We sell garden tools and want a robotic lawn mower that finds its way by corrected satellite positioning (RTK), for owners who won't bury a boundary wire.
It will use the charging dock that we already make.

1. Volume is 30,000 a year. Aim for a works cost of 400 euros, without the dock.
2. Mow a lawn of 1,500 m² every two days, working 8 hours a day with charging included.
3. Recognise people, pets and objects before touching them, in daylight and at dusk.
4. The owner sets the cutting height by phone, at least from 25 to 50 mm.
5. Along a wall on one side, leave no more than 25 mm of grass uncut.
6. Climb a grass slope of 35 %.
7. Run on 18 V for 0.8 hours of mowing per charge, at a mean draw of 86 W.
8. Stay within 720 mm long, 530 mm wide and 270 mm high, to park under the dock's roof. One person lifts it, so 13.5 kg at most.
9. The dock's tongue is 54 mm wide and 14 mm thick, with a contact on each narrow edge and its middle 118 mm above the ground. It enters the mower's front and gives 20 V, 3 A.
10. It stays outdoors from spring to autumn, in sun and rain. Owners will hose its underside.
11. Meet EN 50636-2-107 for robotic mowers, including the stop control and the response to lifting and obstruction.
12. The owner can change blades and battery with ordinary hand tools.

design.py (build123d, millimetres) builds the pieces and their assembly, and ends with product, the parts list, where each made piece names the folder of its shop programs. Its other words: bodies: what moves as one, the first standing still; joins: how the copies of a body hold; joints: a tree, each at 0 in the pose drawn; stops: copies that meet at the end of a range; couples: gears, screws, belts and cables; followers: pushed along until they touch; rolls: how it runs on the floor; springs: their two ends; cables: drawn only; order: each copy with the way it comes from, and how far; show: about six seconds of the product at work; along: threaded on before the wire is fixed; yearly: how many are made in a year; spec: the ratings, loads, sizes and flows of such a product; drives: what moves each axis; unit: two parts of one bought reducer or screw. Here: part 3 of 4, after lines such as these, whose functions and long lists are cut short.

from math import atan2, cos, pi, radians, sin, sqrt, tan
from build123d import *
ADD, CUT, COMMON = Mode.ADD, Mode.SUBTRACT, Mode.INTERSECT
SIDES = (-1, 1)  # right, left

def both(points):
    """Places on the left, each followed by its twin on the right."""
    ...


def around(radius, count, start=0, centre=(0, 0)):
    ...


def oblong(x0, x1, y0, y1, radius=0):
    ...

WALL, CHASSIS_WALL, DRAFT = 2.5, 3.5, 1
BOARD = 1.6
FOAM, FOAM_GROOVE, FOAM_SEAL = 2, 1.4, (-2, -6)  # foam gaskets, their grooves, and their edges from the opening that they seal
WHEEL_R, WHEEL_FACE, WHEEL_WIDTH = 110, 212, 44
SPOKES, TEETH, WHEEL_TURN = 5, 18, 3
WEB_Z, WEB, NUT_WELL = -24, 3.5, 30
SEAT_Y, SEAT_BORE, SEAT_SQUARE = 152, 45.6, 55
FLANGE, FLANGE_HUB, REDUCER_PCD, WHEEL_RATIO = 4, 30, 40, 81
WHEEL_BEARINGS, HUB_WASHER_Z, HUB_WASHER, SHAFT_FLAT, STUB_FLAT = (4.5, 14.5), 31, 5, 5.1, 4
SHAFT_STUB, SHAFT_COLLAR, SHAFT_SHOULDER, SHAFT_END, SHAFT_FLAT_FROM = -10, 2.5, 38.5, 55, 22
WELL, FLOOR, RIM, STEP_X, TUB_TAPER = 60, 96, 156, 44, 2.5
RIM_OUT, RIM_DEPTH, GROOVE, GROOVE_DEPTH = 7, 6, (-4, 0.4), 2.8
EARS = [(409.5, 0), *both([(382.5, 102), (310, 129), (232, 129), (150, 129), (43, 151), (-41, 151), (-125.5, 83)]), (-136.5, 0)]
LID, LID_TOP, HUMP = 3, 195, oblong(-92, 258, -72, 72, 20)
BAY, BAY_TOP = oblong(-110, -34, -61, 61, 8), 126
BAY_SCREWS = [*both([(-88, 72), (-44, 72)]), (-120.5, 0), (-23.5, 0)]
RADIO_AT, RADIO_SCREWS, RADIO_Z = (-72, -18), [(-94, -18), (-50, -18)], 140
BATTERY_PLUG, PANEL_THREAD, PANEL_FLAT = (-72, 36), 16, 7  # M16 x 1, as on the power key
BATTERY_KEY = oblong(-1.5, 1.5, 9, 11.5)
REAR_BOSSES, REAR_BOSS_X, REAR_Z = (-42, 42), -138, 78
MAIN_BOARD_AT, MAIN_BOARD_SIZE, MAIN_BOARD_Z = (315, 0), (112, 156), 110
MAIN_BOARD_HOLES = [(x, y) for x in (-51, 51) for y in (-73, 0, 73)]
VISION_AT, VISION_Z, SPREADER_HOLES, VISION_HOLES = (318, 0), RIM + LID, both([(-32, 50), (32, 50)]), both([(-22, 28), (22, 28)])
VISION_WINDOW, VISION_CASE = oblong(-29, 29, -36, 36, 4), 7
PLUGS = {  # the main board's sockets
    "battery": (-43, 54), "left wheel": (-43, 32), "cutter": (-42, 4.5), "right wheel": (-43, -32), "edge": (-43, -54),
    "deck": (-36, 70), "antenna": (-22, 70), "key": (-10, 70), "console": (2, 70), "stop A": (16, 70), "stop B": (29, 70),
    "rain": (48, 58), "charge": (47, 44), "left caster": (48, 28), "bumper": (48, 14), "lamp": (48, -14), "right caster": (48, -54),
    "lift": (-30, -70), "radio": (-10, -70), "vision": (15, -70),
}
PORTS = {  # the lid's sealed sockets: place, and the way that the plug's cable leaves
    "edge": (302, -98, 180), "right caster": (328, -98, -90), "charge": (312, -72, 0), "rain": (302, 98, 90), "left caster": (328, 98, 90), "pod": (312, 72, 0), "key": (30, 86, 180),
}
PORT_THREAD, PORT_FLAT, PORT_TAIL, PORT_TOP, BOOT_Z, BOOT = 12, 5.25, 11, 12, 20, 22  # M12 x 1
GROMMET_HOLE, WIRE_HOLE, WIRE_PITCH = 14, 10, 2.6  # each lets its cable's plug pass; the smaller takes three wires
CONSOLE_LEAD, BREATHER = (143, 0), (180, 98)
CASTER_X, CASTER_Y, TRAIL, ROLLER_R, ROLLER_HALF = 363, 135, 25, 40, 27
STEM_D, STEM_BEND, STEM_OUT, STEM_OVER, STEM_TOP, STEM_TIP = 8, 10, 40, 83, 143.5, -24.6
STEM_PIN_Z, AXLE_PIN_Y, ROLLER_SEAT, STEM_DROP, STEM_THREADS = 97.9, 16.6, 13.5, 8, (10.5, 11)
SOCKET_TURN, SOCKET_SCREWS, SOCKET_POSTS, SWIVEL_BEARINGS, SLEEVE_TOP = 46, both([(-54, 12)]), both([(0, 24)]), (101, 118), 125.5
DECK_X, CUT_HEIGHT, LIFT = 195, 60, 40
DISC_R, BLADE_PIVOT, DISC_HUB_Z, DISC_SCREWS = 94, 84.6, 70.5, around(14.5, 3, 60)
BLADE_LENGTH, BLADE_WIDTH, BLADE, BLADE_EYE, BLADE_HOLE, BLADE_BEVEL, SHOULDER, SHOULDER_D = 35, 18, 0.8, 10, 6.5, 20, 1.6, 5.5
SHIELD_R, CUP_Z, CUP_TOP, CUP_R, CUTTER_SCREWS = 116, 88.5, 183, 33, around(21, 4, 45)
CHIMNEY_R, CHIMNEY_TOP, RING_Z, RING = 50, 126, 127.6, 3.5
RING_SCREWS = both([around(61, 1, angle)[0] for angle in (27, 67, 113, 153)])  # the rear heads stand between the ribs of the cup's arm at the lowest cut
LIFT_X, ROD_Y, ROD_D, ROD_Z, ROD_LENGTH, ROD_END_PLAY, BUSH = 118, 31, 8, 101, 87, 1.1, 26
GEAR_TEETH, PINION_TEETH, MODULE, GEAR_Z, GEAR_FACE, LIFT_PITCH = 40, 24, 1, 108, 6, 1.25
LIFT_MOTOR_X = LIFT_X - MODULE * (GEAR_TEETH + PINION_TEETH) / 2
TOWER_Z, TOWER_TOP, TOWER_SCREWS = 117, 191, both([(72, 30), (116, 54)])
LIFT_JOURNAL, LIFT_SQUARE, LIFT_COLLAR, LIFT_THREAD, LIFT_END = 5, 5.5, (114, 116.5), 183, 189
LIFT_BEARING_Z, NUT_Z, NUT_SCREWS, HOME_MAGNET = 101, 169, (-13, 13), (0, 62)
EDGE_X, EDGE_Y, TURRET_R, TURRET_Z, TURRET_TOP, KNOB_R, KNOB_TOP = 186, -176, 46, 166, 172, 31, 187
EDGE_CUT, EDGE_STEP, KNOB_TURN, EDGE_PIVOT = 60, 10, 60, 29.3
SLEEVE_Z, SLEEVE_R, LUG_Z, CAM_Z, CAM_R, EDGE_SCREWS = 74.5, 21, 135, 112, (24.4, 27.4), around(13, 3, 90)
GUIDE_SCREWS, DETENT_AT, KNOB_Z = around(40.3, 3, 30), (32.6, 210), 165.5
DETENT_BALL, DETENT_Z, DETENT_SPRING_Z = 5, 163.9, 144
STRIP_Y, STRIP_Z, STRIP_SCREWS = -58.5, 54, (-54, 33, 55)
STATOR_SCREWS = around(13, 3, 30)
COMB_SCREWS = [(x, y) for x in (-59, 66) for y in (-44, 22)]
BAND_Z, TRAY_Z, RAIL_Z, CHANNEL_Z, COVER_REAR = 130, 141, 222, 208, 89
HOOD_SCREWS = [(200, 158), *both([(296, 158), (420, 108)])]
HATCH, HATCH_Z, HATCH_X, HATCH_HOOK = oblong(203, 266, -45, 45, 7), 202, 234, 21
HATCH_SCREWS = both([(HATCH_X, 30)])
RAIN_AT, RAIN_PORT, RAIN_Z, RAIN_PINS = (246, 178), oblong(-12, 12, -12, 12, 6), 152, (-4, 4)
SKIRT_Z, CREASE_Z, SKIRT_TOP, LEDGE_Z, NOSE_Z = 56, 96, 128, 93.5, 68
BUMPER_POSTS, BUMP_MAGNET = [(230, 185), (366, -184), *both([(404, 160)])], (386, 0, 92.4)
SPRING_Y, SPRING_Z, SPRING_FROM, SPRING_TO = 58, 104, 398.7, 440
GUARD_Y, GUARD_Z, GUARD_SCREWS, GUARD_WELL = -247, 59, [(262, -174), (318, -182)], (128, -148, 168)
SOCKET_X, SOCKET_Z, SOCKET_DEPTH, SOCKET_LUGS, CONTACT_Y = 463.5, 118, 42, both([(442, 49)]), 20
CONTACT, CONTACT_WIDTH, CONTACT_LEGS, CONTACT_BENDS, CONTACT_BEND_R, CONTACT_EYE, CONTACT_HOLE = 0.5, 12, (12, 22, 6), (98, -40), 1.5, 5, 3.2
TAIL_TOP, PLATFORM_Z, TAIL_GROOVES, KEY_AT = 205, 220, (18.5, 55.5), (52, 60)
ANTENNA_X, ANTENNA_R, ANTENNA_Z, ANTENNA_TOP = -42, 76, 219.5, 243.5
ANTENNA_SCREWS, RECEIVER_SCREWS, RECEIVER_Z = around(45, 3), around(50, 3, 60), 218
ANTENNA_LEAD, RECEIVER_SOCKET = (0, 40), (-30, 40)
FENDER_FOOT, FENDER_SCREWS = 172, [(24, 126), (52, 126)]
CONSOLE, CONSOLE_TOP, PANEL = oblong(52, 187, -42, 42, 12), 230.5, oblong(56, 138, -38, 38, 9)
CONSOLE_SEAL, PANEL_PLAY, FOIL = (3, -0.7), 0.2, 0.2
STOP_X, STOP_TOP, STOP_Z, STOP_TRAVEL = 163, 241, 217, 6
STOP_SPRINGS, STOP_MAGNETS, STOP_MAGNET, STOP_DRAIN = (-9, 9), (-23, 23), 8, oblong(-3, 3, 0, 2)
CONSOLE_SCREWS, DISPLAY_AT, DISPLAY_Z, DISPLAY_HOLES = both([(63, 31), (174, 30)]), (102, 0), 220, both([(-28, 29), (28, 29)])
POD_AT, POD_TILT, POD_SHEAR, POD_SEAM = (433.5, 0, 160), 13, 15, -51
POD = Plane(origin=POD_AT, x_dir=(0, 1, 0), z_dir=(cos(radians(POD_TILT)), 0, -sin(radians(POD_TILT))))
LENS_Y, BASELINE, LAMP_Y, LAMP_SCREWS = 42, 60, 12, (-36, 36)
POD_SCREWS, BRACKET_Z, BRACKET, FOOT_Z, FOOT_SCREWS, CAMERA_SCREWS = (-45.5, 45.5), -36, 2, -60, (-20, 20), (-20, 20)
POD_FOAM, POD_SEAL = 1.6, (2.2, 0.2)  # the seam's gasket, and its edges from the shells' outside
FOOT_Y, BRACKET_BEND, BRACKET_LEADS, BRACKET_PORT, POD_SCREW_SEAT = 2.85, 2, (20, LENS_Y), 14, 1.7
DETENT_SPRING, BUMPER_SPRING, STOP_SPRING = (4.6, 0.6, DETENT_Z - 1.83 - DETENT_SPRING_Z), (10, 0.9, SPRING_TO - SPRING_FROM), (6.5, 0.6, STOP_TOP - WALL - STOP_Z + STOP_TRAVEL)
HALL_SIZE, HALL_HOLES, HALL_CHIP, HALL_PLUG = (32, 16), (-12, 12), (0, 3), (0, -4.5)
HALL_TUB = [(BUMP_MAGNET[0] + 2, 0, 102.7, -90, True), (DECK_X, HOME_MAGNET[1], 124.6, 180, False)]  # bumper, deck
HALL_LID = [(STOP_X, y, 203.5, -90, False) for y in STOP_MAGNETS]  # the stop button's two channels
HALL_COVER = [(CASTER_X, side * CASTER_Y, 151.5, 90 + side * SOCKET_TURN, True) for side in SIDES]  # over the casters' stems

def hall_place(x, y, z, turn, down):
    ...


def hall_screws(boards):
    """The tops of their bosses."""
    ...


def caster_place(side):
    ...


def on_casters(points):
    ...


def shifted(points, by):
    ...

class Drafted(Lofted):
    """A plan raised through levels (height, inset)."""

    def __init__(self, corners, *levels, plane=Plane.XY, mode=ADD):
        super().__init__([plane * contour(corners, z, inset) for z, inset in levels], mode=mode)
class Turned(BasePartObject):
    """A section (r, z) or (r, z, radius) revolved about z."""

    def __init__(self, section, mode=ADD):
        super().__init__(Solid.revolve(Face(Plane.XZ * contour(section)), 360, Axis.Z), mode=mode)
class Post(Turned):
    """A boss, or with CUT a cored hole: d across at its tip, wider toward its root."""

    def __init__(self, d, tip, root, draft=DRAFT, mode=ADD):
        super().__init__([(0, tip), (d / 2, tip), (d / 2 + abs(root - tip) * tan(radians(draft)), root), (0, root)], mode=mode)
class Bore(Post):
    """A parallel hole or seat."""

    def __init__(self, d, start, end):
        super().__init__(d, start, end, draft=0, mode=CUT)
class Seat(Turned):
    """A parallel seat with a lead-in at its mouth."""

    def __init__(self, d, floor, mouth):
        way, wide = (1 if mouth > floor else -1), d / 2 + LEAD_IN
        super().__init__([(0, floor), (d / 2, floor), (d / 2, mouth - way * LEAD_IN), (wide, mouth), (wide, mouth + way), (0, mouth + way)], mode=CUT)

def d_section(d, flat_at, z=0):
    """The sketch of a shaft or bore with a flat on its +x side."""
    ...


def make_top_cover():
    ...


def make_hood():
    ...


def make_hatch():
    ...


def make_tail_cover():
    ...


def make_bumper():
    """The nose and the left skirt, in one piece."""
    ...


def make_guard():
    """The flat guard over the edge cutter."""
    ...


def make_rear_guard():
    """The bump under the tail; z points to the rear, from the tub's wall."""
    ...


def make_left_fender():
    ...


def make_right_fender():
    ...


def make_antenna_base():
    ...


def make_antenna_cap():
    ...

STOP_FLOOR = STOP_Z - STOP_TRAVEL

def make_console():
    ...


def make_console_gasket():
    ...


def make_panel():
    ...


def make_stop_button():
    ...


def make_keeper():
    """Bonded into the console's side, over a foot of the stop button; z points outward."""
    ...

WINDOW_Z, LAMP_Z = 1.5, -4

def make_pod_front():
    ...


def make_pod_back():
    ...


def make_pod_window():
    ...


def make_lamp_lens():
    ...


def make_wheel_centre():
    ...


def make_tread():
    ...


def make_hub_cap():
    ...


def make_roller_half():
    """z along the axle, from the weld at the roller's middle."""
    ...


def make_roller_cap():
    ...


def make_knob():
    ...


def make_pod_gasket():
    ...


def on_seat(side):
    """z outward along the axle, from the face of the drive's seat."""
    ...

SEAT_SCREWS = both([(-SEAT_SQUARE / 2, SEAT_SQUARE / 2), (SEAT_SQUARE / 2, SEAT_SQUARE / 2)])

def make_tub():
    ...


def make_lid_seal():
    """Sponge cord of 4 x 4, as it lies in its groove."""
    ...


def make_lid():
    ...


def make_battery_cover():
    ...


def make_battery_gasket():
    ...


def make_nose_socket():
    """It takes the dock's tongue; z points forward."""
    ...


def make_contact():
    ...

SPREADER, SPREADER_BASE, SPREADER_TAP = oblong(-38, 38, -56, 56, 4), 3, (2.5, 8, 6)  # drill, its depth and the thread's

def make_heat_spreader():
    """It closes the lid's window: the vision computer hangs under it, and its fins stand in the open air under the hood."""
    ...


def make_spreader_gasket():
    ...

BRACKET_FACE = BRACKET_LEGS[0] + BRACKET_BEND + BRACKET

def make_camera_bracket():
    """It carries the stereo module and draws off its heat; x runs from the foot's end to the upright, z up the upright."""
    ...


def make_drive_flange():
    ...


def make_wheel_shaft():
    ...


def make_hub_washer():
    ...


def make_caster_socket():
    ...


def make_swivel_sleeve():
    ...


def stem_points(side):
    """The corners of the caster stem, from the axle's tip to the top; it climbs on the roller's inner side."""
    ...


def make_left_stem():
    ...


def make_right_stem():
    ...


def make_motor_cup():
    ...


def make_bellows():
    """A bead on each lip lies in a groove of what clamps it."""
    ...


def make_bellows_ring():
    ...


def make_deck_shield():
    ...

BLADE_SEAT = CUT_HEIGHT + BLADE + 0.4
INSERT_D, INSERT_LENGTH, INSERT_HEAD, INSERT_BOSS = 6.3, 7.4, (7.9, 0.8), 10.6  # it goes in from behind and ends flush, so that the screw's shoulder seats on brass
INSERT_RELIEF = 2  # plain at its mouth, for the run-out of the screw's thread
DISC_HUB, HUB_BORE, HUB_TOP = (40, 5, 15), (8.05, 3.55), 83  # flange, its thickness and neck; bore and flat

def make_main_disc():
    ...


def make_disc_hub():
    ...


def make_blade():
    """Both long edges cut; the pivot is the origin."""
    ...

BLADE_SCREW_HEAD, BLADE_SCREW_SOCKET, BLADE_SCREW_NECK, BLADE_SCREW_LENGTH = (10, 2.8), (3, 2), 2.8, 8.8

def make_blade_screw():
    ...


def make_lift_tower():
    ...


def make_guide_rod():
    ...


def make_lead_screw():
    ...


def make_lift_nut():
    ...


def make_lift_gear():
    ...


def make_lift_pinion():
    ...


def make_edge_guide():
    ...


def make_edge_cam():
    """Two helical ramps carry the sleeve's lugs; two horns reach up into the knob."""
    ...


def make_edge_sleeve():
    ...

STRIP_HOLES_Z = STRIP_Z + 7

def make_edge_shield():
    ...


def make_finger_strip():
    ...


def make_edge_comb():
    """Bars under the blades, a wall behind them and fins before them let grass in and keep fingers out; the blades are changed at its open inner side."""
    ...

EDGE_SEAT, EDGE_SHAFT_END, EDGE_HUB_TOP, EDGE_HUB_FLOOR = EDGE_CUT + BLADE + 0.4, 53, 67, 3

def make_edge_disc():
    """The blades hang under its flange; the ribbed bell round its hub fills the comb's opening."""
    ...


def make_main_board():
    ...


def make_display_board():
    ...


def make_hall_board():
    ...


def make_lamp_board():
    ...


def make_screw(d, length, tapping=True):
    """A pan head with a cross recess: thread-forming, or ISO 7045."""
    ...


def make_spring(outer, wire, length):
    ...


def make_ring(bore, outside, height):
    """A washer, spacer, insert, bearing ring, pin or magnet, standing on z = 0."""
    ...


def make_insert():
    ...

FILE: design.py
def make_bearing_ring(bore, outside, width, outer):
    race = bore + 0.32 * (outside - bore)
    return make_ring(race + 0.1, outside, width) if outer else make_ring(bore, race, width)


def make_nut(d, flats, height, collar=0):
    with BuildPart() as nut:
        with BuildSketch():
            RegularPolygon(flats / 2, 6, major_radius=False)
        extrude(amount=height)
        if collar:
            Turned([(0, height), (0.47 * flats, height), (0.4 * flats, height + collar), (0, height + collar)])
        Bore(d, -1, height + collar + 1)
    return nut.part


def make_o_ring(bore, cord):
    with BuildPart() as ring:
        Torus((bore + cord) / 2, cord / 2)
    return ring.part


def make_ball():
    with BuildPart() as ball:
        Sphere(DETENT_BALL / 2)
    return ball.part


def make_shaft_seal(shaft, outside, width):
    with BuildPart() as seal:
        Turned([(outside / 2 + 0.15, 0), (outside / 2 + 0.15, width), (shaft / 2 + 0.6, width), (shaft / 2 - 0.15, width * 0.4), (shaft / 2 + 1, width * 0.3), (shaft / 2 + 1.4, width - 1.2), (outside / 2 - 1, width - 1.2), (outside / 2 - 1, 0)])
    return seal.part


def make_grommet(hole, cable=0, places=(0,)):
    """Its collar lies on z = 0; the hole squeezes it round each cable. Without a cable, the membrane vent."""
    r = hole / 2
    with BuildPart() as grommet:
        Turned([(0, 2), (r + 2, 2, 0.8), (r + 2, 0), (1.1 * r, 0), (1.1 * r, -3.5), (r - 0.6, -5), (0, -5)])
        if cable:
            with Locations(*[(0, y) for y in places]):
                Bore(cable, -6, 3)
    return grommet.part


def make_reducer_case():
    """Ring gear and case of the wheel's planetary reducer, 45 across; z = 0 at its face."""
    with BuildPart() as case:
        Turned([(11.2, 2), (14, 2), (14, 0), (22.5, 0), (22.5, -48), (3, -48), (3, -44), (18, -44), (18, -10), (11.2, -10)])
        with Locations(*around(REDUCER_PCD / 2, 4, 45)):
            Bore(3, -8, 1)
    return case.part


def make_reducer_carrier():
    with BuildPart() as carrier:
        Turned([(0, 1.2), (11, 1.2), (11, -10.2), (17.5, -10.2), (17.5, -43.5), (2.8, -43.5), (2.8, -36), (0, -36)])
        extrude(d_section(10.04, STUB_FLAT + 0.02, SHAFT_STUB - 0.5), 13, dir=(0, 0, 1), mode=CUT)
    return carrier.part


def make_motor_case(d, length, shaft, screw=0, holes=()):
    """The stator in its can, behind its face at z = 0, with the Hall board's cap at the back."""
    with BuildPart() as case:
        Turned([(shaft / 2 + 0.1, 0), (d / 2, 0, 1), (d / 2, 8 - length), (d / 2 - 1, 8 - length), (d / 2 - 1, -length, 2), (0, -length), (0, 5 - length), (shaft / 2 + 0.1, 5 - length), (shaft / 2 + 0.1, 12 - length), (d / 4 + 0.4, 12 - length), (d / 4 + 0.4, -10), (shaft / 2 + 0.1, -10)])
        if holes:
            with Locations(*holes):
                Bore(screw, -8, 1)
    return case.part


def make_rotor(d, length, shaft, reach, flat_from=0, thread=0):
    """The magnet rotor with its shaft, which stands out by reach."""
    with BuildPart() as rotor:
        Turned([(0, reach), (shaft / 2, reach), (shaft / 2, -10.2), (d / 4, -10.2), (d / 4, 12.2 - length), (shaft / 2, 12.2 - length), (shaft / 2, 6 - length), (0, 6 - length)])
        if flat_from:
            Drafted(oblong(shaft / 2 - 0.5, 10, -10, 10), (flat_from, 0), (reach + 1, 0), mode=CUT)
        if thread:
            Bore(thread, reach - 12, reach + 1)
    return rotor.part


def make_battery():
    with BuildPart() as pack:
        Drafted(BAY, (WELL + 4, 0.9), (BAY_TOP - 3, 0.9), (BAY_TOP, 3.9))
        with Locations(BATTERY_PLUG):
            Seat(20.4, BAY_TOP - 10, BAY_TOP)  # its socket and keyway
            Drafted(BATTERY_KEY, (BAY_TOP - 10, -0.2), (BAY_TOP - 2, -0.2), (BAY_TOP + 1, -1), mode=CUT)
    return pack.part


def make_battery_plug():
    """The pack plugs itself on as it goes in; z = 0 on the bay's roof, where a flat clocks it."""
    with BuildPart() as plug:
        Turned([(0, -10), (9, -10), (10, -8), (10, 0), (PANEL_THREAD / 2, 0), (PANEL_THREAD / 2, 9), (0, 9)])
        Drafted(oblong(PANEL_FLAT, 10, -10, 10), (0, 0), (10, 0), mode=CUT)
        Drafted(BATTERY_KEY, (-8, 0), (0, 0))
    return plug.part


def make_lid_socket():
    """Its flange seals on z = 0, and a flat clocks it."""
    r = PORT_THREAD / 2
    with BuildPart() as socket:
        Turned([(0, -PORT_TAIL), (r, -PORT_TAIL), (r, 0), (r + 2, 0), (r + 2, 2.5), (r, 2.5), (r, PORT_TOP), (4.2, PORT_TOP), (4.2, 4), (0, 4)])
        Drafted(oblong(PORT_FLAT, 10, -10, 10), (-PORT_TAIL - 1, 0), (0, 0), mode=CUT)
    return socket.part


def make_lid_plug():
    """Coupling nut, angled head and boot; z = 0 on the lid."""
    r = PORT_THREAD / 2
    with BuildPart() as plug:
        Turned([(r, 3), (7.25, 3), (7.25, PORT_TOP + 2), (r, PORT_TOP + 2), (r, BOOT_Z + 5, 2), (0, BOOT_Z + 5), (0, 5), (4.1, 5), (4.1, PORT_TOP), (r, PORT_TOP)])
        with Locations(Pos(0, 0, BOOT_Z) * Rot(Y=90)):
            Post(7, BOOT, 0, draft=2)
    return plug.part


def make_module(length, width, height, ears, hole):
    """A shielded radio module on its carrier board."""
    with BuildPart() as module:
        Drafted(oblong(-length / 2, length / 2, -width / 2, width / 2, 2), (0, 0), (BOARD, 0))
        Drafted(oblong(-15, 15, -width / 2 + 2, width / 2 - 2, 1), (BOARD, 0), (height, 0))
        with Locations(*ears):
            Bore(hole, -1, 3)
    return module.part


def make_receiver():
    """Stacked patch antenna on its ground plane, with the receiver's can underneath; its cable comes up through a hole to a socket on top."""
    with BuildPart() as receiver:
        Post(116, 0, BOARD, draft=0)
        Drafted(oblong(-25, 25, -25, 25, 5), (BOARD, 0), (8, 0), (8.01, 5), (13, 5))
        Drafted(oblong(-14, 14, -33, -13, 1), (-4, 0), (0, 0))
        with Locations(RECEIVER_SOCKET):
            Drafted(oblong(-5, 5, -3, 3), (BOARD, 0), (6, 0))
        with Locations(ANTENNA_LEAD):
            Bore(GROMMET_HOLE, -1, 3)
        with Locations(*RECEIVER_SCREWS):
            Bore(3.2, -1, 3)
    return receiver.part


def make_vision_computer():
    with BuildPart() as module:
        Drafted(oblong(-27, 27, -34, 34, 3), (-VISION_CASE, 0), (0, 0))
        Drafted(oblong(-18, 18, -24, 24, 1), (-12, 0), (-VISION_CASE, 0))
        with Locations(*VISION_HOLES):
            Bore(3.3, -VISION_CASE - 1, 1)
    return module.part


def make_stereo_camera():
    with BuildPart() as camera:
        Drafted(oblong(-39, 39, -11, 11, 4), (0, 0), (20, 0))
        with Locations(*[(side * BASELINE / 2, 0) for side in SIDES]):
            Turned([(0, 19), (8, 19), (8, 36.5), (6, 36.5), (4, 35), (2.5, 35), (0, 36)])
        with Locations(*[(x, 0) for x in CAMERA_SCREWS]):
            Bore(3, -1, 7)
    return camera.part


def make_power_key():
    with BuildPart() as key:
        Drafted(oblong(-15, 15, -10, 10, 4), (0, 0), (4, 0), (5, 1))
        Post(PANEL_THREAD, -15, 0, draft=0)
    return key.part


# ---------------------------------------------------------------- assembly

UP = Rot(X=180)  # for screws that go in from below, and motors that hang shaft down
DECK, EDGE, ANTENNA = Pos(DECK_X, 0), Pos(EDGE_X, EDGE_Y), Pos(ANTENNA_X, 0)
WHEEL_MOTOR, CUTTER_MOTOR, EDGE_MOTOR, LIFT_MOTOR = (42, 62, 5), (57, 72, 8), (36, 50, 6), (25, 62, 4)  # diameter, length, shaft
LIFT_MOTOR_SCREWS, EDGE_MOTOR_HOLES = [(0, -8.5), (0, 8.5)], [(x, -y) for x, y in STATOR_SCREWS + EDGE_SCREWS]
CUTTER_REACH, EDGE_REACH = CUP_Z + 2.8 - DISC_HUB_Z, SLEEVE_Z + 3 - EDGE_SHAFT_END
SOCKET = Plane(origin=(SOCKET_X, 0, SOCKET_Z), x_dir=(0, 1, 0), z_dir=(1, 0, 0)).location
REAR = Pos(-126.6, 0, REAR_Z) * Rot(Y=-90)
STRIP = EDGE * Pos(0, STRIP_Y - WALL) * Rot(X=90)
WIRES = (-WIRE_PITCH, 0, WIRE_PITCH)
DETENT = EDGE * Pos(around(DETENT_AT[0], 1, DETENT_AT[1])[0])


def at(points, z, turn=Rot(), on=Pos()):
    """A place at height z for each point."""
    return [on * Pos(x, y, z) * turn for x, y in points]


def sides(place):
    """That place on the right and on the left."""
    return [place(side) for side in SIDES]


def wheels(z=SEAT_Y):
    return [on_seat(side) * Pos(0, 0, z - SEAT_Y) * Rot(Z=WHEEL_TURN - 90) for side in SIDES]


def seats(z):
    return [on_seat(side) * Pos(0, 0, z) for side in SIDES]


def swivels(z):
    return [Pos(CASTER_X, side * CASTER_Y, z) for side in SIDES]


def axles(*offsets, turn=Rot()):
    """On each roller's axle, with z outward."""
    return [Pos(CASTER_X - TRAIL, side * CASTER_Y, ROLLER_R) * Rot(X=-90 * side) * Pos(0, 0, z) * turn for side in SIDES for z in offsets]

def pod(points, z, turn=Rot()):
    return at(points, z, turn, POD.location)


def blade_places(z, turn=Rot()):
    return [DECK * Rot(Z=120 * k) * Pos(BLADE_PIVOT, 0, z) * turn for k in range(3)]


def edge_blade_places(z, turn=Rot()):
    return [EDGE * Rot(Z=180 * k) * Pos(EDGE_PIVOT, 0, z) * turn for k in range(2)]


def port(name):
    """On top of the lid, with x along the plug's boot."""
    x, y, turn = PORTS[name]
    return Pos(x, y, RIM + LID) * Rot(Z=turn)


def put(shape, places):
    return [place * shape for place in places]


if __name__ == "__main__":
    long_screw, screw = make_screw(4.2, 16), make_screw(4.2, 13)
    small_screw, tiny_screw = make_screw(2.9, 9.5), make_screw(2.9, 8)
    m4x12, m4x8, m3x12, m3x10, m3x8, m3x6 = (make_screw(d, length, False) for d, length in ((4, 12), (4, 8), (3, 12), (3, 10), (3, 8), (3, 6)))
    blade, blade_screw, insert, magnet = make_blade(), make_blade_screw(), make_insert(), make_ring(0, 6, 3)
    assembly = Compound(children=[
        Pos() * make_tub(),  # Tub-1
        Pos(0, 0, RIM - GROOVE_DEPTH) * make_lid_seal(),  # Lid seal-1
        Pos() * make_lid(),  # Lid-1
        *put(screw, at(EARS, RIM + LID)),  # Lid screw
        *put(make_grommet(GROMMET_HOLE, 3), [ANTENNA * Pos(*ANTENNA_LEAD, z) for z in (LID_TOP, TAIL_TOP + WALL)]),  # Grommet
        *put(make_grommet(WIRE_HOLE, 2, WIRES), pod([(0, 0)], FOOT_Z, Rot(X=90) * Rot(Z=90))),  # Wire grommet
        *put(make_lid_socket(), map(port, PORTS)),  # Lid socket
        *put(make_nut(PORT_THREAD, 15, 3), [port(name) * Pos(0, 0, -LID) * UP for name in PORTS]),  # Socket nut
        *put(make_lid_plug(), map(port, PORTS)),  # Lid plug
        Pos(*BREATHER, RIM + LID) * make_grommet(GROMMET_HOLE),  # Breather-1
        Pos(*BATTERY_PLUG, BAY_TOP) * make_battery_plug(),  # Battery plug-1
        *put(make_nut(PANEL_THREAD, 19, 3), at([BATTERY_PLUG], BAY_TOP + CHASSIS_WALL) + at([KEY_AT], PLATFORM_Z - WALL, UP)),  # Panel nut
        Pos() * make_battery(),  # Battery-1
        Pos(0, 0, WELL - FOAM_GROOVE) * make_battery_gasket(),  # Battery gasket-1
        Pos() * make_battery_cover(),  # Battery cover-1
        *put(long_screw, at(BAY_SCREWS, WELL - CHASSIS_WALL, UP)),  # Battery screw
        REAR * make_rear_guard(),  # Rear guard-1
        *put(screw, at([(0, y) for y in REAR_BOSSES], -REAR_BOSS_X - 124.6, on=REAR)),  # Rear screw
        # electronics
        Pos(*MAIN_BOARD_AT, MAIN_BOARD_Z) * make_main_board(),  # Main board-1
        *put(small_screw, at(shifted(MAIN_BOARD_HOLES, MAIN_BOARD_AT), MAIN_BOARD_Z + BOARD)),  # Main board screw
        *put(make_hall_board(), [hall_place(*board) for board in HALL_TUB + HALL_LID + HALL_COVER]),  # Hall board
        *put(tiny_screw, [Pos(x, y, z + BOARD) for x, y, z in hall_screws(HALL_TUB + HALL_LID + HALL_COVER)]),  # Hall screw
        Pos(*RADIO_AT, RADIO_Z) * make_module(52, 34, 6, [(x - RADIO_AT[0], 0) for x, y in RADIO_SCREWS], 3.2),  # Radio module-1
        *put(small_screw, at(RADIO_SCREWS, RADIO_Z + BOARD)),  # Radio screw
        Pos(*VISION_AT, VISION_Z) * make_heat_spreader(),  # Heat spreader-1
        Pos(*VISION_AT, VISION_Z + FOAM_GROOVE - FOAM) * make_spreader_gasket(),  # Spreader gasket-1
        Pos(*VISION_AT, VISION_Z) * make_vision_computer(),  # Vision computer-1
        *put(m3x12, at(shifted(VISION_HOLES, VISION_AT), VISION_Z - VISION_CASE, UP)),  # Vision screw
        *put(small_screw, at(shifted(SPREADER_HOLES, VISION_AT), VISION_Z + SPREADER_BASE)),  # Spreader screw
        # wheel drives
        *put(make_drive_flange(), seats(0)),  # Drive flange
        *put(make_o_ring(48, 2), seats(0.5)),  # Flange O-ring
        *put(long_screw, [place for seat in seats(0) for place in at(SEAT_SCREWS, FLANGE, on=seat)]),  # Flange screw
        *put(make_reducer_case(), seats(0)),  # Reducer case
        *put(make_reducer_carrier(), wheels()),  # Reducer carrier
        *put(make_motor_case(*WHEEL_MOTOR), seats(-48)),  # Wheel stator
        *put(make_rotor(*WHEEL_MOTOR, 11), seats(-48)),  # Wheel rotor
        *put(m3x10, [place for seat in seats(0) for place in at(around(REDUCER_PCD / 2, 4, 45), FLANGE, on=seat)]),  # Reducer screw
        *put(make_bearing_ring(12, 28, 8, True), seats(WHEEL_BEARINGS[0]) + seats(WHEEL_BEARINGS[1])),  # Wheel bearing outer ring
        *put(make_bearing_ring(12, 28, 8, False), seats(WHEEL_BEARINGS[0]) + seats(WHEEL_BEARINGS[1])),  # Wheel bearing inner ring
        *put(make_ring(12.1, 16, 2), seats(WHEEL_BEARINGS[0] + 8)),  # Wheel spacer
        *put(make_shaft_seal(16, 28, 7), seats(FLANGE_HUB - 7.3)),  # Wheel seal
        *put(make_wheel_shaft(), wheels()),  # Wheel shaft
        *put(make_hub_washer(), wheels()),  # Hub washer
        *put(make_wheel_centre(), wheels(WHEEL_FACE)),  # Wheel centre
        *put(make_tread(), wheels(WHEEL_FACE)),  # Tread
        *put(make_ring(10.5, 20, 2), wheels(WHEEL_FACE + WEB_Z + WEB)),  # Wheel washer
        *put(make_nut(10, 16, 8.4, 3), wheels(WHEEL_FACE + WEB_Z + WEB + 2)),  # Wheel nut
        *put(make_hub_cap(), wheels(WHEEL_FACE)),  # Hub cap
        # casters
        *put(make_caster_socket(), sides(caster_place)),  # Caster socket
        *put(long_screw, at(on_casters(SOCKET_SCREWS), FLOOR - CHASSIS_WALL, UP)),  # Socket screw
        *put(make_bearing_ring(12, 24, 6, True), swivels(SWIVEL_BEARINGS[0]) + swivels(SWIVEL_BEARINGS[1])),  # Swivel bearing outer ring
        *put(make_bearing_ring(12, 24, 6, False), swivels(SWIVEL_BEARINGS[0]) + swivels(SWIVEL_BEARINGS[1])),  # Swivel bearing inner ring
        *put(make_swivel_sleeve(), swivels(0)),  # Swivel sleeve
        swivels(0)[0] * make_right_stem(),  # Right stem-1
        swivels(0)[1] * make_left_stem(),  # Left stem-1
        *put(make_ring(0, 3, 14), [place * Pos(0, 0, -7) for place in put(Rot(X=90), swivels(STEM_PIN_Z)) + axles(-AXLE_PIN_Y, turn=Rot(Y=90))]),  # Stem pin
        *put(make_ring(8.4, 15, 1.6), swivels(STEM_PIN_Z + 1.5)),  # Stem washer
        *put(make_nut(8, 13, 6.8, 2.4), swivels(SLEEVE_TOP + STEM_DROP)),  # Stem nut
        *put(magnet, swivels(STEM_TOP)),  # Lift magnet
        *put(make_roller_half(), axles(0) + axles(0, turn=UP)),  # Roller half
        *put(make_bearing_ring(8, 22, 7, True), axles(-ROLLER_SEAT, ROLLER_SEAT - 7)),  # Roller bearing outer ring
        *put(make_bearing_ring(8, 22, 7, False), axles(-ROLLER_SEAT, ROLLER_SEAT - 7)),  # Roller bearing inner ring
        *put(make_ring(8.2, 12, 2 * ROLLER_SEAT - 14), axles(7 - ROLLER_SEAT)),  # Roller spacer
        *put(make_ring(8.2, 12, 1.6), axles(-ROLLER_SEAT - 1.6, ROLLER_SEAT)),  # Roller shim
        *put(make_nut(8, 13, 6.8, 2.4), axles(ROLLER_SEAT + 1.6)),  # Roller nut
        *put(make_roller_cap(), axles(0)),  # Roller cap
        # main cutter and its lift
        DECK * make_bellows(),  # Bellows-1
        DECK * make_bellows_ring(),  # Bellows ring-1
        *put(screw, at(RING_SCREWS, RING_Z + RING, on=DECK)),  # Ring screw
        DECK * make_motor_cup(),  # Motor cup-1
        DECK * Pos(0, 0, CUP_Z + 0.5) * UP * make_shaft_seal(8, 16, 5),  # Cutter seal-1
        *put(make_o_ring(4.5, 1.5), at(CUTTER_SCREWS, CUP_Z + 2.4, on=DECK)),  # Cutter O-ring
        DECK * Pos(*HOME_MAGNET, CUP_TOP - 11) * magnet,  # Home magnet-1
        DECK * Pos(0, 0, CUP_Z + 3) * UP * make_motor_case(*CUTTER_MOTOR, 4, CUTTER_SCREWS),  # Cutter stator-1
        DECK * Pos(0, 0, CUP_Z + 3) * UP * make_rotor(*CUTTER_MOTOR, CUTTER_REACH, CUP_Z + 3 - HUB_TOP, 4),  # Cutter rotor-1
        DECK * make_deck_shield(),  # Deck shield-1
        *put(m4x12, at(CUTTER_SCREWS, CUP_Z - WALL, UP, DECK)),  # Cutter screw
        DECK * make_disc_hub(),  # Disc hub-1
        DECK * make_main_disc(),  # Main disc-1
        *put(m4x8, at(DISC_SCREWS, DISC_HUB_Z - WALL, UP, DECK)),  # Disc screw
        DECK * Pos(0, 0, DISC_HUB_Z - WALL) * UP * m4x12,  # Hub screw-1
        *put(insert, blade_places(BLADE_SEAT) + edge_blade_places(EDGE_SEAT)),  # Blade insert
        *put(blade, blade_places(CUT_HEIGHT) + edge_blade_places(EDGE_CUT)),  # Blade
        *put(blade_screw, blade_places(BLADE_SEAT - SHOULDER, UP) + edge_blade_places(EDGE_SEAT - SHOULDER, UP)),  # Blade screw
        *put(make_guide_rod(), at(both([(LIFT_X, ROD_Y)]), ROD_Z)),  # Guide rod
        Pos(LIFT_X, 0, LIFT_BEARING_Z) * make_bearing_ring(5, 16, 5, True),  # Lift bearing outer ring-1
        Pos(LIFT_X, 0, LIFT_BEARING_Z) * make_bearing_ring(5, 16, 5, False),  # Lift bearing inner ring-1
        Pos(LIFT_X, 0) * make_lead_screw(),  # Lead screw-1
        Pos(LIFT_X, 0, GEAR_Z) * make_lift_gear(),  # Lift gear-1
        Pos(LIFT_X, 0) * make_lift_nut(),  # Lift nut-1
        *put(small_screw, at([(LIFT_X, y) for y in NUT_SCREWS], NUT_Z, UP)),  # Lift nut screw
        Pos() * make_lift_tower(),  # Lift tower-1
        *put(screw, at(TOWER_SCREWS, TOWER_Z + 3)),  # Tower screw
        Pos(LIFT_MOTOR_X, 0, TOWER_Z + 3) * UP * make_motor_case(*LIFT_MOTOR, 3, LIFT_MOTOR_SCREWS),  # Lift motor-1
        Pos(LIFT_MOTOR_X, 0, TOWER_Z + 3) * Rot(Z=180 / PINION_TEETH) * UP * make_rotor(*LIFT_MOTOR, TOWER_Z + 3 - GEAR_Z, 4),  # Lift motor shaft-1
        *put(m3x8, at(shifted(LIFT_MOTOR_SCREWS, (LIFT_MOTOR_X, 0)), TOWER_Z, UP)),  # Lift motor screw
        Pos(LIFT_MOTOR_X, 0, GEAR_Z) * Rot(Z=180 / PINION_TEETH) * make_lift_pinion(),  # Lift pinion-1
        # edge cutter
        EDGE * make_knob(),  # Knob-1
        EDGE * make_edge_cam(),  # Edge cam-1
        EDGE * make_edge_guide(),  # Edge guide-1
        *put(screw, at(GUIDE_SCREWS, BAND_Z - WALL, UP, EDGE)),  # Guide screw
        DETENT * Pos(0, 0, DETENT_Z) * make_ball(),  # Detent ball-1
        DETENT * Pos(0, 0, DETENT_SPRING_Z) * make_spring(*DETENT_SPRING),  # Detent spring-1
        EDGE * make_edge_sleeve(),  # Edge sleeve-1
        EDGE * Pos(0, 0, SLEEVE_Z + 1) * UP * make_shaft_seal(6, 12, 4),  # Edge seal-1
        EDGE * Pos(0, 0, SLEEVE_Z + 3) * UP * make_motor_case(*EDGE_MOTOR, 3, EDGE_MOTOR_HOLES),  # Edge stator-1
        EDGE * Pos(0, 0, SLEEVE_Z + 3) * UP * make_rotor(*EDGE_MOTOR, EDGE_REACH, SLEEVE_Z + 2.5 - EDGE_HUB_TOP, 3),  # Edge rotor-1
        *put(m3x8, at(STATOR_SCREWS, SLEEVE_Z, UP, EDGE)),  # Edge stator screw
        EDGE * make_edge_shield(),  # Edge shield-1
        *put(m3x10, at(EDGE_SCREWS, SLEEVE_Z - WALL, UP, EDGE)),  # Edge motor screw
        STRIP * make_finger_strip(),  # Finger strip-1
        *put(small_screw, at([(x, STRIP_HOLES_Z) for x in STRIP_SCREWS], WALL, on=STRIP)),  # Strip screw
        EDGE * make_edge_disc(),  # Edge disc-1
        EDGE * Pos(0, 0, EDGE_SHAFT_END - EDGE_HUB_FLOOR) * UP * m3x10,  # Edge disc screw-1
        EDGE * make_edge_comb(),  # Edge comb-1
        *put(small_screw, at(COMB_SCREWS, SLEEVE_Z - 2 * WALL, UP, EDGE)),  # Comb screw
        # covers
        Pos() * make_top_cover(),  # Top cover-1
        *put(screw, at(on_casters(SOCKET_POSTS), TRAY_Z) + at(HATCH_SCREWS, HATCH_Z)),  # Cover screw
        Pos() * make_hatch(),  # Hatch-1
        *put(make_ring(0, 2.5, 10), at([(RAIN_AT[0] + x, RAIN_AT[1]) for x in RAIN_PINS], RAIN_Z - 6)),  # Rain probe
        Pos() * make_hood(),  # Hood-1
        *put(screw, at(HOOD_SCREWS, TRAY_Z - WALL, UP)),  # Hood screw
        Pos() * make_tail_cover(),  # Tail cover-1
        Pos(*KEY_AT, PLATFORM_Z) * make_power_key(),  # Power key-1
        Pos() * make_left_fender(),  # Left fender-1
        Pos() * make_right_fender(),  # Right fender-1
        *put(screw, at(both(FENDER_SCREWS), FENDER_FOOT + 3)),  # Fender screw
        Pos() * make_guard(),  # Guard-1
        *put(screw, at(GUARD_SCREWS, SKIRT_TOP - WALL, UP) + at([GUARD_WELL[:2]], GUARD_WELL[2] - WALL, UP)),  # Guard screw
        Pos() * make_bumper(),  # Bumper-1
        Pos(BUMP_MAGNET) * make_ring(0, 10, 3),  # Bump magnet-1
        *put(make_ring(4.3, 12, 1), at(BUMPER_POSTS, SKIRT_TOP - WALL - 1.4)),  # Bumper washer
        *put(screw, at(BUMPER_POSTS, SKIRT_TOP - WALL - 1.4, UP)),  # Bumper screw
        *put(make_spring(*BUMPER_SPRING), at(both([(SPRING_FROM, SPRING_Y)]), SPRING_Z, Rot(Y=90))),  # Bumper spring
        SOCKET * make_nose_socket(),  # Nose socket-1
        *put(screw, at(SOCKET_LUGS, SKIRT_TOP - WALL, UP)),  # Nose screw
        *put(make_contact(), [SOCKET * Rot(Z=turn) * Pos(CONTACT_Y - CONTACT_EYE, 0, WALL - SOCKET_DEPTH) for turn in (0, 180)]),  # Contact
        *put(m3x8, at(around(CONTACT_Y, 2), WALL + CONTACT - SOCKET_DEPTH, on=SOCKET)),  # Contact screw
        *put(make_nut(3, 5.5, 2.4, 1.6), at(around(CONTACT_Y, 2), -SOCKET_DEPTH, UP, SOCKET)),  # Contact nut
        # antenna
        ANTENNA * make_antenna_base(),  # Antenna base-1
        *put(make_ring(4.3, 9, 0.8), at(ANTENNA_SCREWS, TAIL_TOP + WALL, on=ANTENNA)),  # Sealing washer
        *put(long_screw, at(ANTENNA_SCREWS, TAIL_TOP + WALL + 0.8, on=ANTENNA)),  # Antenna screw
        ANTENNA * Pos(0, 0, RECEIVER_Z) * make_receiver(),  # Receiver-1
        *put(small_screw, at(RECEIVER_SCREWS, RECEIVER_Z + BOARD, on=ANTENNA)),  # Receiver screw
        ANTENNA * Pos(0, 0, ANTENNA_Z + 5.5) * make_o_ring(143, 2),  # Antenna O-ring-1
        ANTENNA * make_antenna_cap(),  # Antenna cap-1
        # console
        Pos() * make_console(),  # Console-1
        Pos(0, 0, LID_TOP) * make_console_gasket(),  # Console gasket-1
        *put(screw, at(CONSOLE_SCREWS, LID_TOP - LID, UP)),  # Console screw
        Pos(0, 0, CONSOLE_TOP - FOIL) * make_panel(),  # Panel-1
        Pos(*DISPLAY_AT, DISPLAY_Z) * make_display_board(),  # Display board-1
        *put(tiny_screw, at(shifted(DISPLAY_HOLES, DISPLAY_AT), DISPLAY_Z, UP)),  # Display screw
        Pos(STOP_X, 0) * make_stop_button(),  # Stop button-1
        *put(make_ring(0, STOP_MAGNET, 3), at([(STOP_X, y) for y in STOP_MAGNETS], STOP_Z)),  # Stop magnet
        *put(make_spring(*STOP_SPRING), at([(STOP_X, y) for y in STOP_SPRINGS], STOP_FLOOR)),  # Stop spring
        *put(make_keeper(), [Pos(STOP_X, 0, STOP_Z + 3) * Rot(Z=turn) * Rot(X=90) for turn in (0, 180)]),  # Keeper
        # camera pod
        POD.location * make_pod_front(),  # Pod front-1
        POD.location * make_pod_back(),  # Pod back-1
        POD.location * Pos(0, 0, POD_SEAM) * Rot(X=POD_SHEAR) * Pos(0, 0, -POD_FOAM / 2) * make_pod_gasket(),  # Pod gasket-1
        POD.location * Plane(origin=(0, FOOT_Y, BRACKET_Z - BRACKET_FACE), x_dir=(0, 0, 1), z_dir=(0, 1, 0)).location * make_camera_bracket(),  # Camera bracket-1
        POD.location * Pos(0, LENS_Y, BRACKET_Z) * make_stereo_camera(),  # Stereo camera-1
        *put(m3x6, pod([(x, LENS_Y) for x in CAMERA_SCREWS], BRACKET_Z - BRACKET, UP)),  # Camera screw
        *put(small_screw, pod([(x, LENS_Y) for x in POD_SCREWS], BRACKET_Z + POD_SCREW_SEAT)),  # Pod screw
        POD.location * Pos(0, 0, WINDOW_Z) * make_pod_window(),  # Pod window-1
        POD.location * Pos(0, LAMP_Y, LAMP_Z) * make_lamp_board(),  # Lamp board-1
        POD.location * Pos(0, 0, LAMP_Z + BOARD) * make_lamp_lens(),  # Lamp lens-1
        *put(small_screw, pod([(x, LAMP_Y) for x in LAMP_SCREWS], LAMP_Z + BOARD + 1.8)),  # Lamp screw
        *put(screw, pod([(x, -WALL) for x in FOOT_SCREWS], FOOT_Z, Rot(X=90))),  # Foot screw
    ])

# ---------------------------------------------------------------- product

DARK, WHITE, RED, BLACK, NATURAL = "#3a3b3d plastic", "#f2f2f0 plastic", "#e01818 plastic", "#1c1c1e plastic", "#e8e4d8 plastic"
ABOVE, BELOW, AHEAD, BEHIND = [0, 0, 1], [0, 0, -1], [1, 0, 0], [-1, 0, 0]
NAMED_SIDES = (("right", -1, 1), ("left", 1, 2))  # name, sign of y, number of the copy


def made(material, finish, *names, **more):
    return {name: {"folder": name.lower().replace(" ", "_"), "material": material, "finish": finish, **more} for name in names}


def bought(what, *names, **more):
    return {name: {"bought": what, **more} for name in names}


def tapped(d, points, start, end, male=False):
    """Threads along z."""
    return [{"male": male, "d": d, "pitch": {3: 0.5, 4: 0.7, 8: 1.25, 10: 1.5, PORT_THREAD: 1, PANEL_THREAD: 1}[d], "from": [x, y, start], "to": [x, y, end]} for x, y in points]


def stem_threads(side):
    tip, _, _, _, top = stem_points(side)
    return [{"male": True, "d": STEM_D, "pitch": 1.25, "from": list(tip), "to": [tip[0], tip[1] - side * STEM_THREADS[0], tip[2]]}, *tapped(STEM_D, [(0, 0)], top[2], top[2] - STEM_THREADS[1], True)]


def motor(what, stator, rotor, grams, face=(), shaft=()):
    return {**bought(what, stator, finish="steel", material="steel", grams=grams[0], threads=list(face)), **bought(what, rotor, finish="steel", material="steel", grams=grams[1], threads=list(shaft))}


def c(name, *numbers):
    """Copies by their numbers."""
    return [f"{name}-{k}" for k in numbers or (1,)]


def upto(name, last, first=1):
    return c(name, *range(first, last + 1))


def each(names, k=1):
    """The same copy of several pieces."""
    return [f"{name}-{k}" for name in names.split(", ")]


def rings(bearing, *numbers):
    return c(f"{bearing} outer ring", *numbers) + c(f"{bearing} inner ring", *numbers)


def lid_plugs(*names):
    return c("Lid plug", *[list(PORTS).index(name) + 1 for name in names])


def fit(copies, way=None, travel=40):
    return {"put": copies, "from": list(way), "travel": travel} if way else {"put": copies}


def group(name, *steps):
    return {"group": name, "steps": list(steps)}


def hinge(name, on, place, axis, **more):
    return {"name": name, "type": "hinge", "on": on, "moves": name, "at": list(place), "axis": list(axis), **more}


def slide(name, on, place, axis, ends, **more):
    return {**hinge(name, on, place, axis, range=list(ends), **more), "type": "slide"}


def lead(d, *corners, finish="black rubber", moving=None):
    """A cable through corners that are rounded to 3.3 diameters; moving names the body that holds its start, and over how many corners."""
    points, through = [Vector(corner) for corner in corners], []
    ways = [(b - a).normalized() for a, b in zip(points, points[1:])]
    for k, point in enumerate(points):
        body = moving[0] if moving and k < moving[1] else "frame"
        arrive, leave = ways[max(k - 1, 0)], ways[min(k, len(ways) - 1)]
        reach = 3.3 * d * tan(radians(arrive.get_angle(leave)) / 2)
        for spot, way in ((point - arrive * reach, arrive), (point + leave * reach, leave))[: 1 + (reach > 0.01)]:
            through.append([body, [round(v, 1) for v in spot], [round(v, 3) for v in way]])
    return {"d": d, "finish": finish, "through": through}


def plug(name, height, aside=0):
    """Down into one of the main board's sockets."""
    x, y = shifted([PLUGS[name]], MAIN_BOARD_AT)[0]
    return (x, y + aside, height), (x, y + aside, MAIN_BOARD_Z + BOARD)


def from_hall(board, *way):
    """Out of a Hall board's plug, through points in the board's own x and y."""
    return [(hall_place(*board) * Pos(x, y, BOARD + 1.5)).position for x, y in (HALL_PLUG, *way)]


def to_port(name, rise=0):
    """Into the boot of a plug on the lid."""
    return [(port(name) * Pos(reach, 0, BOOT_Z + rise)).position for reach in (BOOT + 14, BOOT)]


def from_port(name, low, aside=0):
    """Down from the tail of a socket in the lid."""
    x, y, _ = PORTS[name]
    return [(x + aside, y, z) for z in (RIM + LID - PORT_TAIL, low)]


def in_pod(*points):
    return [POD.from_local_coords(point) for point in points]


def drive_steps(name, side, k):
    out, inward = (0, side, 0), (0, -side, 0)
    return [
        group(f"{name} drive", fit(c("Drive flange", k)), fit(rings("Wheel bearing", k), inward), fit(c("Wheel shaft", k), inward, 65), fit(c("Wheel spacer", k), out, 50),
              fit(rings("Wheel bearing", k + 2), out, 50), fit(c("Wheel seal", k), out), fit(c("Hub washer", k), out), fit(c("Flange O-ring", k), inward),
              fit(each("Reducer case, Reducer carrier, Wheel stator, Wheel rotor", k), inward), fit(upto("Reducer screw", 4 * k, 4 * k - 3), out, 65)),
        fit([f"@{name} drive"], out, 120), fit(upto("Flange screw", 4 * k, 4 * k - 3), out, 70)]


def caster_steps(name, side, k):
    out, inward = (0, side, 0), (0, -side, 0)
    return [
        group(f"{name} roller", fit(c("Roller half", k + 2)), fit(c("Roller half", k), out), fit(rings("Roller bearing", 2 * k - 1), inward), fit(c("Roller spacer", k), out), fit(rings("Roller bearing", 2 * k), out)),
        group(f"{name} socket", fit(c("Caster socket", k)), fit(rings("Swivel bearing", k), BELOW), fit(rings("Swivel bearing", k + 2), ABOVE), fit(c("Swivel sleeve", k), ABOVE)),
        group(f"{name} caster", fit(c(f"{name.capitalize()} stem")), fit(c("Stem pin", k), out), fit(c("Stem pin", k + 2), AHEAD), fit(c("Roller shim", 2 * k - 1), out, 50), fit([f"@{name} roller"], out, 70),
              fit(c("Roller shim", 2 * k), out), fit(c("Roller nut", k), out), fit(c("Roller cap", k), out), fit(c("Stem washer", k), ABOVE, 55)),
        fit([f"@{name} socket"], BELOW, 90), fit(c("Socket screw", 2 * k - 1, 2 * k), BELOW, 60), fit([f"@{name} caster"], BELOW, 90), fit(c("Stem nut", k), ABOVE), fit(c("Lift magnet", k), ABOVE)]


def wheel_steps(name, side, k):
    out = (0, side, 0)
    tread = {"put": c("Tread", k), "in_place": "poured"}
    return [group(f"{name} wheel", fit(c("Wheel centre", k)), tread), fit([f"@{name} wheel"], out, 60), fit(c("Wheel washer", k), out), fit(c("Wheel nut", k), out), fit(c("Hub cap", k), out)]


GEARMOTOR = f"planetary gear motor, brushless, 18 V 30 W, {WHEEL_RATIO}:1, with Hall sensors"
BLADE_PLACES = [place.position for place in blade_places(CUT_HEIGHT) + edge_blade_places(EDGE_CUT)]
POD_AHEAD, POD_UP = [round(v, 4) for v in POD.z_dir], [round(v, 4) for v in POD.y_dir]
POD_BEHIND, POD_DOWN = [-v for v in POD_AHEAD], [-v for v in POD_UP]
DETENT_X, DETENT_Y, _ = DETENT.position
POD_WIRES = [  # bore in the grommet, corners inside the pod, colour
    (WIRES[0], [(WIRES[0], y, z) for y, z in ((LAMP_Y, LAMP_Z), (LAMP_Y, -14), (BRACKET_LEADS[0], -30), (BRACKET_LEADS[0], FOOT_Z))], "grey rubber"),
    *[(bore, [(bore, LENS_Y, BRACKET_Z), (bore, LENS_Y, -48), (bore, 28, FOOT_Z)], "blue rubber") for bore in WIRES[1:]],
]

product = {
    "name": "Robotic lawn mower with satellite positioning, stereo camera and edge cutter",
    "yearly": 30000,
    "pieces": {
        **made("PP-GF30", BLACK, "Tub", "Battery cover", "Deck shield"),
        **made("PC-ABS", BLACK, "Lid"),
        **made("ASA", DARK, "Top cover", "Hatch", "Tail cover", "Left fender", "Right fender", "Rear guard", "Antenna base", "Console", "Keeper", "Pod front", "Pod back", "Knob"),
        **made("ASA", WHITE, "Hood", "Antenna cap"),
        **made("ASA", RED, "Bumper", "Guard", "Stop button", "Edge shield", "Finger strip"),
        **made("PC", "#15171a plastic", "Panel", flexible=True),
        **made("PC", "clear", "Pod window"),
        **made("PC", "#d9dcdf plastic", "Lamp lens"),
        **made("PP", "#2c2d2f plastic", "Wheel centre", "Hub cap", "Roller half", "Roller cap"),
        **made("TPE", RED, "Tread"),  # a styrenic grade, which bonds to PP
        **made("PA6-GF30", BLACK, "Nose socket", "Drive flange", "Caster socket", "Motor cup", "Bellows ring", "Lift tower", "Main disc", "Edge disc", "Edge guide", "Edge comb"),
        **made("acetal (POM)", NATURAL, "Swivel sleeve", "Lift gear", "Lift pinion"),
        **made("acetal (POM)", BLACK, "Edge sleeve", "Edge cam"),
        **made("acetal (POM)", NATURAL, "Lift nut", threads=tapped(8, [(0, 0)], NUT_Z, CUP_TOP - 1)),
        **made("foam", "black rubber", "Battery gasket", "Spreader gasket", "Console gasket", "Pod gasket"),  # soft closed-cell EPDM
        **made("rubber EPDM", "black rubber", "Bellows"),
        **made("sintered stainless steel", "stainless steel", "Hub washer"),
        **made("sintered stainless steel", "stainless steel", "Disc hub", threads=tapped(4, DISC_SCREWS, DISC_HUB_Z, DISC_HUB_Z + 5)),
        **made("stainless steel 303", "stainless steel", "Wheel shaft", threads=tapped(10, [(0, 0)], SHAFT_END, SHAFT_SHOULDER + 2.5, True)),
        **made("stainless steel 304", "stainless steel", "Lead screw", threads=tapped(8, [(0, 0)], LIFT_THREAD, LIFT_COLLAR[1] + 2, True)),
        **made("stainless steel 304", "stainless steel", "Guide rod"),
        **made("stainless steel 304", "stainless steel", "Right stem", threads=stem_threads(-1)),
        **made("stainless steel 304", "stainless steel", "Left stem", threads=stem_threads(1)),
        **made("stainless steel 304", "stainless steel", "Blade screw", threads=tapped(4, [(0, 0)], -BLADE_SCREW_LENGTH, -BLADE_SCREW_NECK, True)),
        **made("stainless steel 420", "stainless steel", "Blade"),
        **made("phosphor bronze", "nickel", "Contact", flexible=True),
        **made("aluminium 5052-H32", "aluminium", "Camera bracket"),
        **made("aluminium A380", "aluminium", "Heat spreader", threads=tapped(3, VISION_HOLES, 0, SPREADER_TAP[2])),

        **made("stainless steel 304", "stainless steel", "Detent spring", "Bumper spring", "Stop spring"),
        **made("FR4", "green plastic", "Main board", "Display board", "Hall board", "Lamp board"),  # all are lacquered against damp
        **bought("TAPPING 4.2x16", "Battery screw", "Flange screw", "Socket screw", "Antenna screw"),
        **bought("TAPPING 4.2x13", "Lid screw", "Rear screw", "Ring screw", "Tower screw", "Guide screw", "Cover screw", "Hood screw", "Fender screw", "Guard screw", "Bumper screw", "Nose screw", "Console screw", "Foot screw"),
        **bought("TAPPING 2.9x9.5", "Main board screw", "Radio screw", "Spreader screw", "Lift nut screw", "Strip screw", "Comb screw", "Receiver screw", "Pod screw", "Lamp screw"),
        **bought("TAPPING 2.9x8", "Display screw", "Hall screw"),
        # The metric screws of motors, hubs and blades carry a locking patch
        **bought("ISO7045 M4x12", "Cutter screw", "Hub screw"),
        **bought("ISO7045 M4x8", "Disc screw"),
        **bought("ISO7045 M3x10", "Edge motor screw", "Edge disc screw"),
        **bought("sealing pan-head screw M3 x 10, with an O-ring under its head", "Reducer screw", finish="stainless steel", material="stainless steel", grams=0.9, threads=tapped(3, [(0, 0)], -10, 0, True)),
        **bought("ISO7045 M3x8", "Lift motor screw", "Edge stator screw", "Contact screw"),
        **bought("ISO7045 M3x12", "Vision screw"),
        **bought("ISO7045 M3x6", "Camera screw"),
        # All ball bearings are greased for life and have two rubber seals (2RS)
        **bought("BEARING 6001", "Wheel bearing outer ring", "Wheel bearing inner ring"),  # all bearings are of the sealed kind (2RS)
        **bought("BEARING 6901", "Swivel bearing outer ring", "Swivel bearing inner ring"),
        **bought("BEARING 608", "Roller bearing outer ring", "Roller bearing inner ring"),
        **bought("BEARING 625", "Lift bearing outer ring", "Lift bearing inner ring"),
        **bought("ISO7040 M10", "Wheel nut"),
        **bought("ISO7040 M8", "Stem nut", "Roller nut"),
        **bought("ISO10511 M3", "Contact nut"),
        **bought("ISO7089 M10", "Wheel washer"),
        **bought("NYLON M4", "Sealing washer"),
        **bought("headed heat-set insert M4 x 8.2, knurled brass, counterbored", "Blade insert", finish="brass", material="brass", grams=1.4, threads=tapped(4, [(0, 0)], INSERT_RELIEF, INSERT_LENGTH + INSERT_HEAD[1])),
        **bought("MAGNET 6x3", "Home magnet", "Lift magnet"),
        **bought("MAGNET 8x3", "Stop magnet"),
        **bought("MAGNET 10x3", "Bump magnet"),
        **bought("ORING 4.5x1.5", "Cutter O-ring"),
        **bought("ORING 48x2", "Flange O-ring"),
        **bought("ORING 143x2", "Antenna O-ring"),
        **bought("BALL 5", "Detent ball"),
        **bought("grooved pin ISO 8740 2.5 x 10, stainless", "Rain probe", finish="stainless steel", material="stainless steel", grams=0.4),
        **bought("small washer ISO 7092 M8, stainless", "Stem washer", finish="stainless steel", material="stainless steel", grams=1.5),
        **bought("panel nut M16 x 1, 19 across flats", "Panel nut", finish="nickel", material="brass", grams=2.8, threads=tapped(PANEL_THREAD, [(0, 0)], 0, 3)),
        **bought("spring pin ISO 8752 3 x 14, stainless", "Stem pin", finish="stainless steel", material="stainless steel", grams=0.5),
        **bought("wide washer ISO 7093 M4, stainless", "Bumper washer", finish="stainless steel", material="stainless steel", grams=0.8),
        **bought("spacer ring 12 x 16 x 2", "Wheel spacer", finish="steel", material="steel", grams=1.4),
        **bought("bearing spacer 8 x 12 x 13", "Roller spacer", finish="aluminium", material="aluminium", grams=2.1),
        **bought("shim washer 8 x 12 x 1.6, stainless", "Roller shim", finish="stainless steel", material="stainless steel", grams=0.8),
        **bought("shaft seal 16 x 28 x 7, NBR", "Wheel seal", finish="black rubber", material="rubber NBR", grams=5),
        **bought("shaft seal 8 x 16 x 5, NBR", "Cutter seal", finish="black rubber", material="rubber NBR", grams=1.5),
        **bought("shaft seal 6 x 12 x 4, NBR", "Edge seal", finish="black rubber", material="rubber NBR", grams=0.8),
        **bought("slit sealing grommet for a hole of 14 and a cable of 3, EPDM", "Grommet", finish="black rubber", material="rubber EPDM", grams=1.3),
        **bought("closed-cell silicone sponge cord 4 x 4, butt-bonded", "Lid seal", finish="black rubber", material="foam", grams=7),
        # Sockets and plugs differ in their poles and coding, so that none fits another's
        **bought("sealed panel socket M12 x 1 with O-ring and pigtail, 30 V 4 A", "Lid socket", finish=BLACK, material="PA6", grams=4,
                 threads=tapped(PORT_THREAD, [(0, 0)], -PORT_TAIL, -1, True) + tapped(PORT_THREAD, [(0, 0)], PORT_TOP, 3, True)),
        **bought("angled plug M12 x 1, moulded on its cable, 30 V 4 A", "Lid plug", finish=BLACK, material="PA6", grams=6, threads=tapped(PORT_THREAD, [(0, 0)], 3, PORT_TOP)),
        **bought("panel nut M12 x 1, 15 across flats", "Socket nut", finish="nickel", material="brass", grams=2, threads=tapped(PORT_THREAD, [(0, 0)], 0, 3)),
        **bought("slit sealing grommet for a hole of 10 and three wires of 2, EPDM", "Wire grommet", finish="black rubber", material="rubber EPDM", grams=0.7),
        **bought("sealed, keyed panel plug M16, three poles, 24 V 15 A", "Battery plug", finish=BLACK, material="PA6", grams=9, threads=tapped(PANEL_THREAD, [(0, 0)], 9, 1, True)),
        **bought("push-in membrane vent for a hole of 14", "Breather", finish="black rubber", material="rubber EPDM", grams=1.3),
        **bought("lithium-ion battery pack 18 V 6 Ah, ten 18650 cells of 3 Ah, with protection circuit and thermistor", "Battery", finish="#232426 plastic", material="ABS", grams=680),
        **bought("multi-band RTK satellite receiver with patch antenna, 5 V 1 W", "Receiver", finish="green plastic", material="FR4", grams=140),
        **bought("4G, Wi-Fi and Bluetooth radio module, 5 V 2 W", "Radio module", finish="steel", material="FR4", grams=25),
        **bought("vision computer module, 5 V 6 W", "Vision computer", finish="#2a2c30 plastic", material="FR4", grams=70),
        **bought("stereo camera module, baseline 60, 5 V 1.5 W", "Stereo camera", finish=BLACK, material="aluminium", grams=75, threads=tapped(3, [(x, 0) for x in CAMERA_SCREWS], 0, 7)),
        **bought("sealed latching key switch M16, 24 V 0.1 A", "Power key", finish=BLACK, material="PA6", grams=9, threads=tapped(PANEL_THREAD, [(0, 0)], -15, -1, True)),
        **motor(GEARMOTOR, "Reducer case", "Reducer carrier", (190, 170), tapped(3, around(REDUCER_PCD / 2, 4, 45), 0, -8)),
        **motor(GEARMOTOR, "Wheel stator", "Wheel rotor", (270, 90)),
        **motor("brushless motor 18 V 80 W 2700 rpm, with Hall sensors", "Cutter stator", "Cutter rotor", (520, 230), tapped(4, CUTTER_SCREWS, 0, -8), tapped(4, [(0, 0)], CUTTER_REACH, CUTTER_REACH - 12)),
        **motor("brushless motor 18 V 30 W 3500 rpm, with Hall sensors", "Edge stator", "Edge rotor", (170, 60), tapped(3, EDGE_MOTOR_HOLES, 0, -8), tapped(3, [(0, 0)], EDGE_REACH, EDGE_REACH - 12)),
        **motor("DC gear motor 18 V 3 W 240 rpm, with pulse encoder", "Lift motor", "Lift motor shaft", (80, 20), tapped(3, LIFT_MOTOR_SCREWS, 0, -8)),
    },
    "bodies": {
        "frame": c("Tub"),
        **{body: copies for name, side, k in NAMED_SIDES for body, copies in {
            f"{name} wheel": each("Reducer carrier, Wheel spacer, Wheel shaft, Hub washer, Wheel centre, Tread, Wheel washer, Wheel nut, Hub cap", k) + c("Wheel bearing inner ring", k, k + 2),
            f"{name} rotor": c("Wheel rotor", k),
            f"{name} swivel": c("Swivel sleeve", k) + c("Swivel bearing inner ring", k, k + 2),
            f"{name} stem": c(f"{name.capitalize()} stem") + each("Stem washer, Stem nut, Lift magnet, Roller spacer, Roller nut", k) + c("Stem pin", k, k + 2) + c("Roller shim", 2 * k - 1, 2 * k) + c("Roller bearing inner ring", 2 * k - 1, 2 * k),
            f"{name} roller": c("Roller half", k, k + 2) + c("Roller bearing outer ring", 2 * k - 1, 2 * k) + c("Roller cap", k),
        }.items()},
        "deck": each("Motor cup, Cutter seal, Home magnet, Cutter stator, Deck shield, Lift nut") + upto("Cutter screw", 4) + upto("Cutter O-ring", 4) + upto("Lift nut screw", 2),
        "lift screw": each("Lead screw, Lift gear, Lift bearing inner ring"),
        "lift pinion": each("Lift pinion, Lift motor shaft"),
        "main disc": each("Cutter rotor, Disc hub, Main disc, Hub screw") + upto("Disc screw", 3) + upto("Blade insert", 3) + upto("Blade screw", 3),
        "knob": each("Knob, Edge cam"),
        "detent": c("Detent ball"),
        "edge slide": each("Edge sleeve, Edge seal, Edge stator, Edge shield, Finger strip, Edge comb") + upto("Edge stator screw", 3) + upto("Edge motor screw", 3) + upto("Strip screw", 3) + upto("Comb screw", 4),
        "edge disc": each("Edge rotor, Edge disc, Edge disc screw") + c("Blade insert", 4, 5) + c("Blade screw", 4, 5),
        **{f"blade {k}": c("Blade", k) for k in range(1, 6)},
        "bumper": each("Bumper, Bump magnet"),
        "stop button": c("Stop button") + c("Stop magnet", 1, 2),
    },
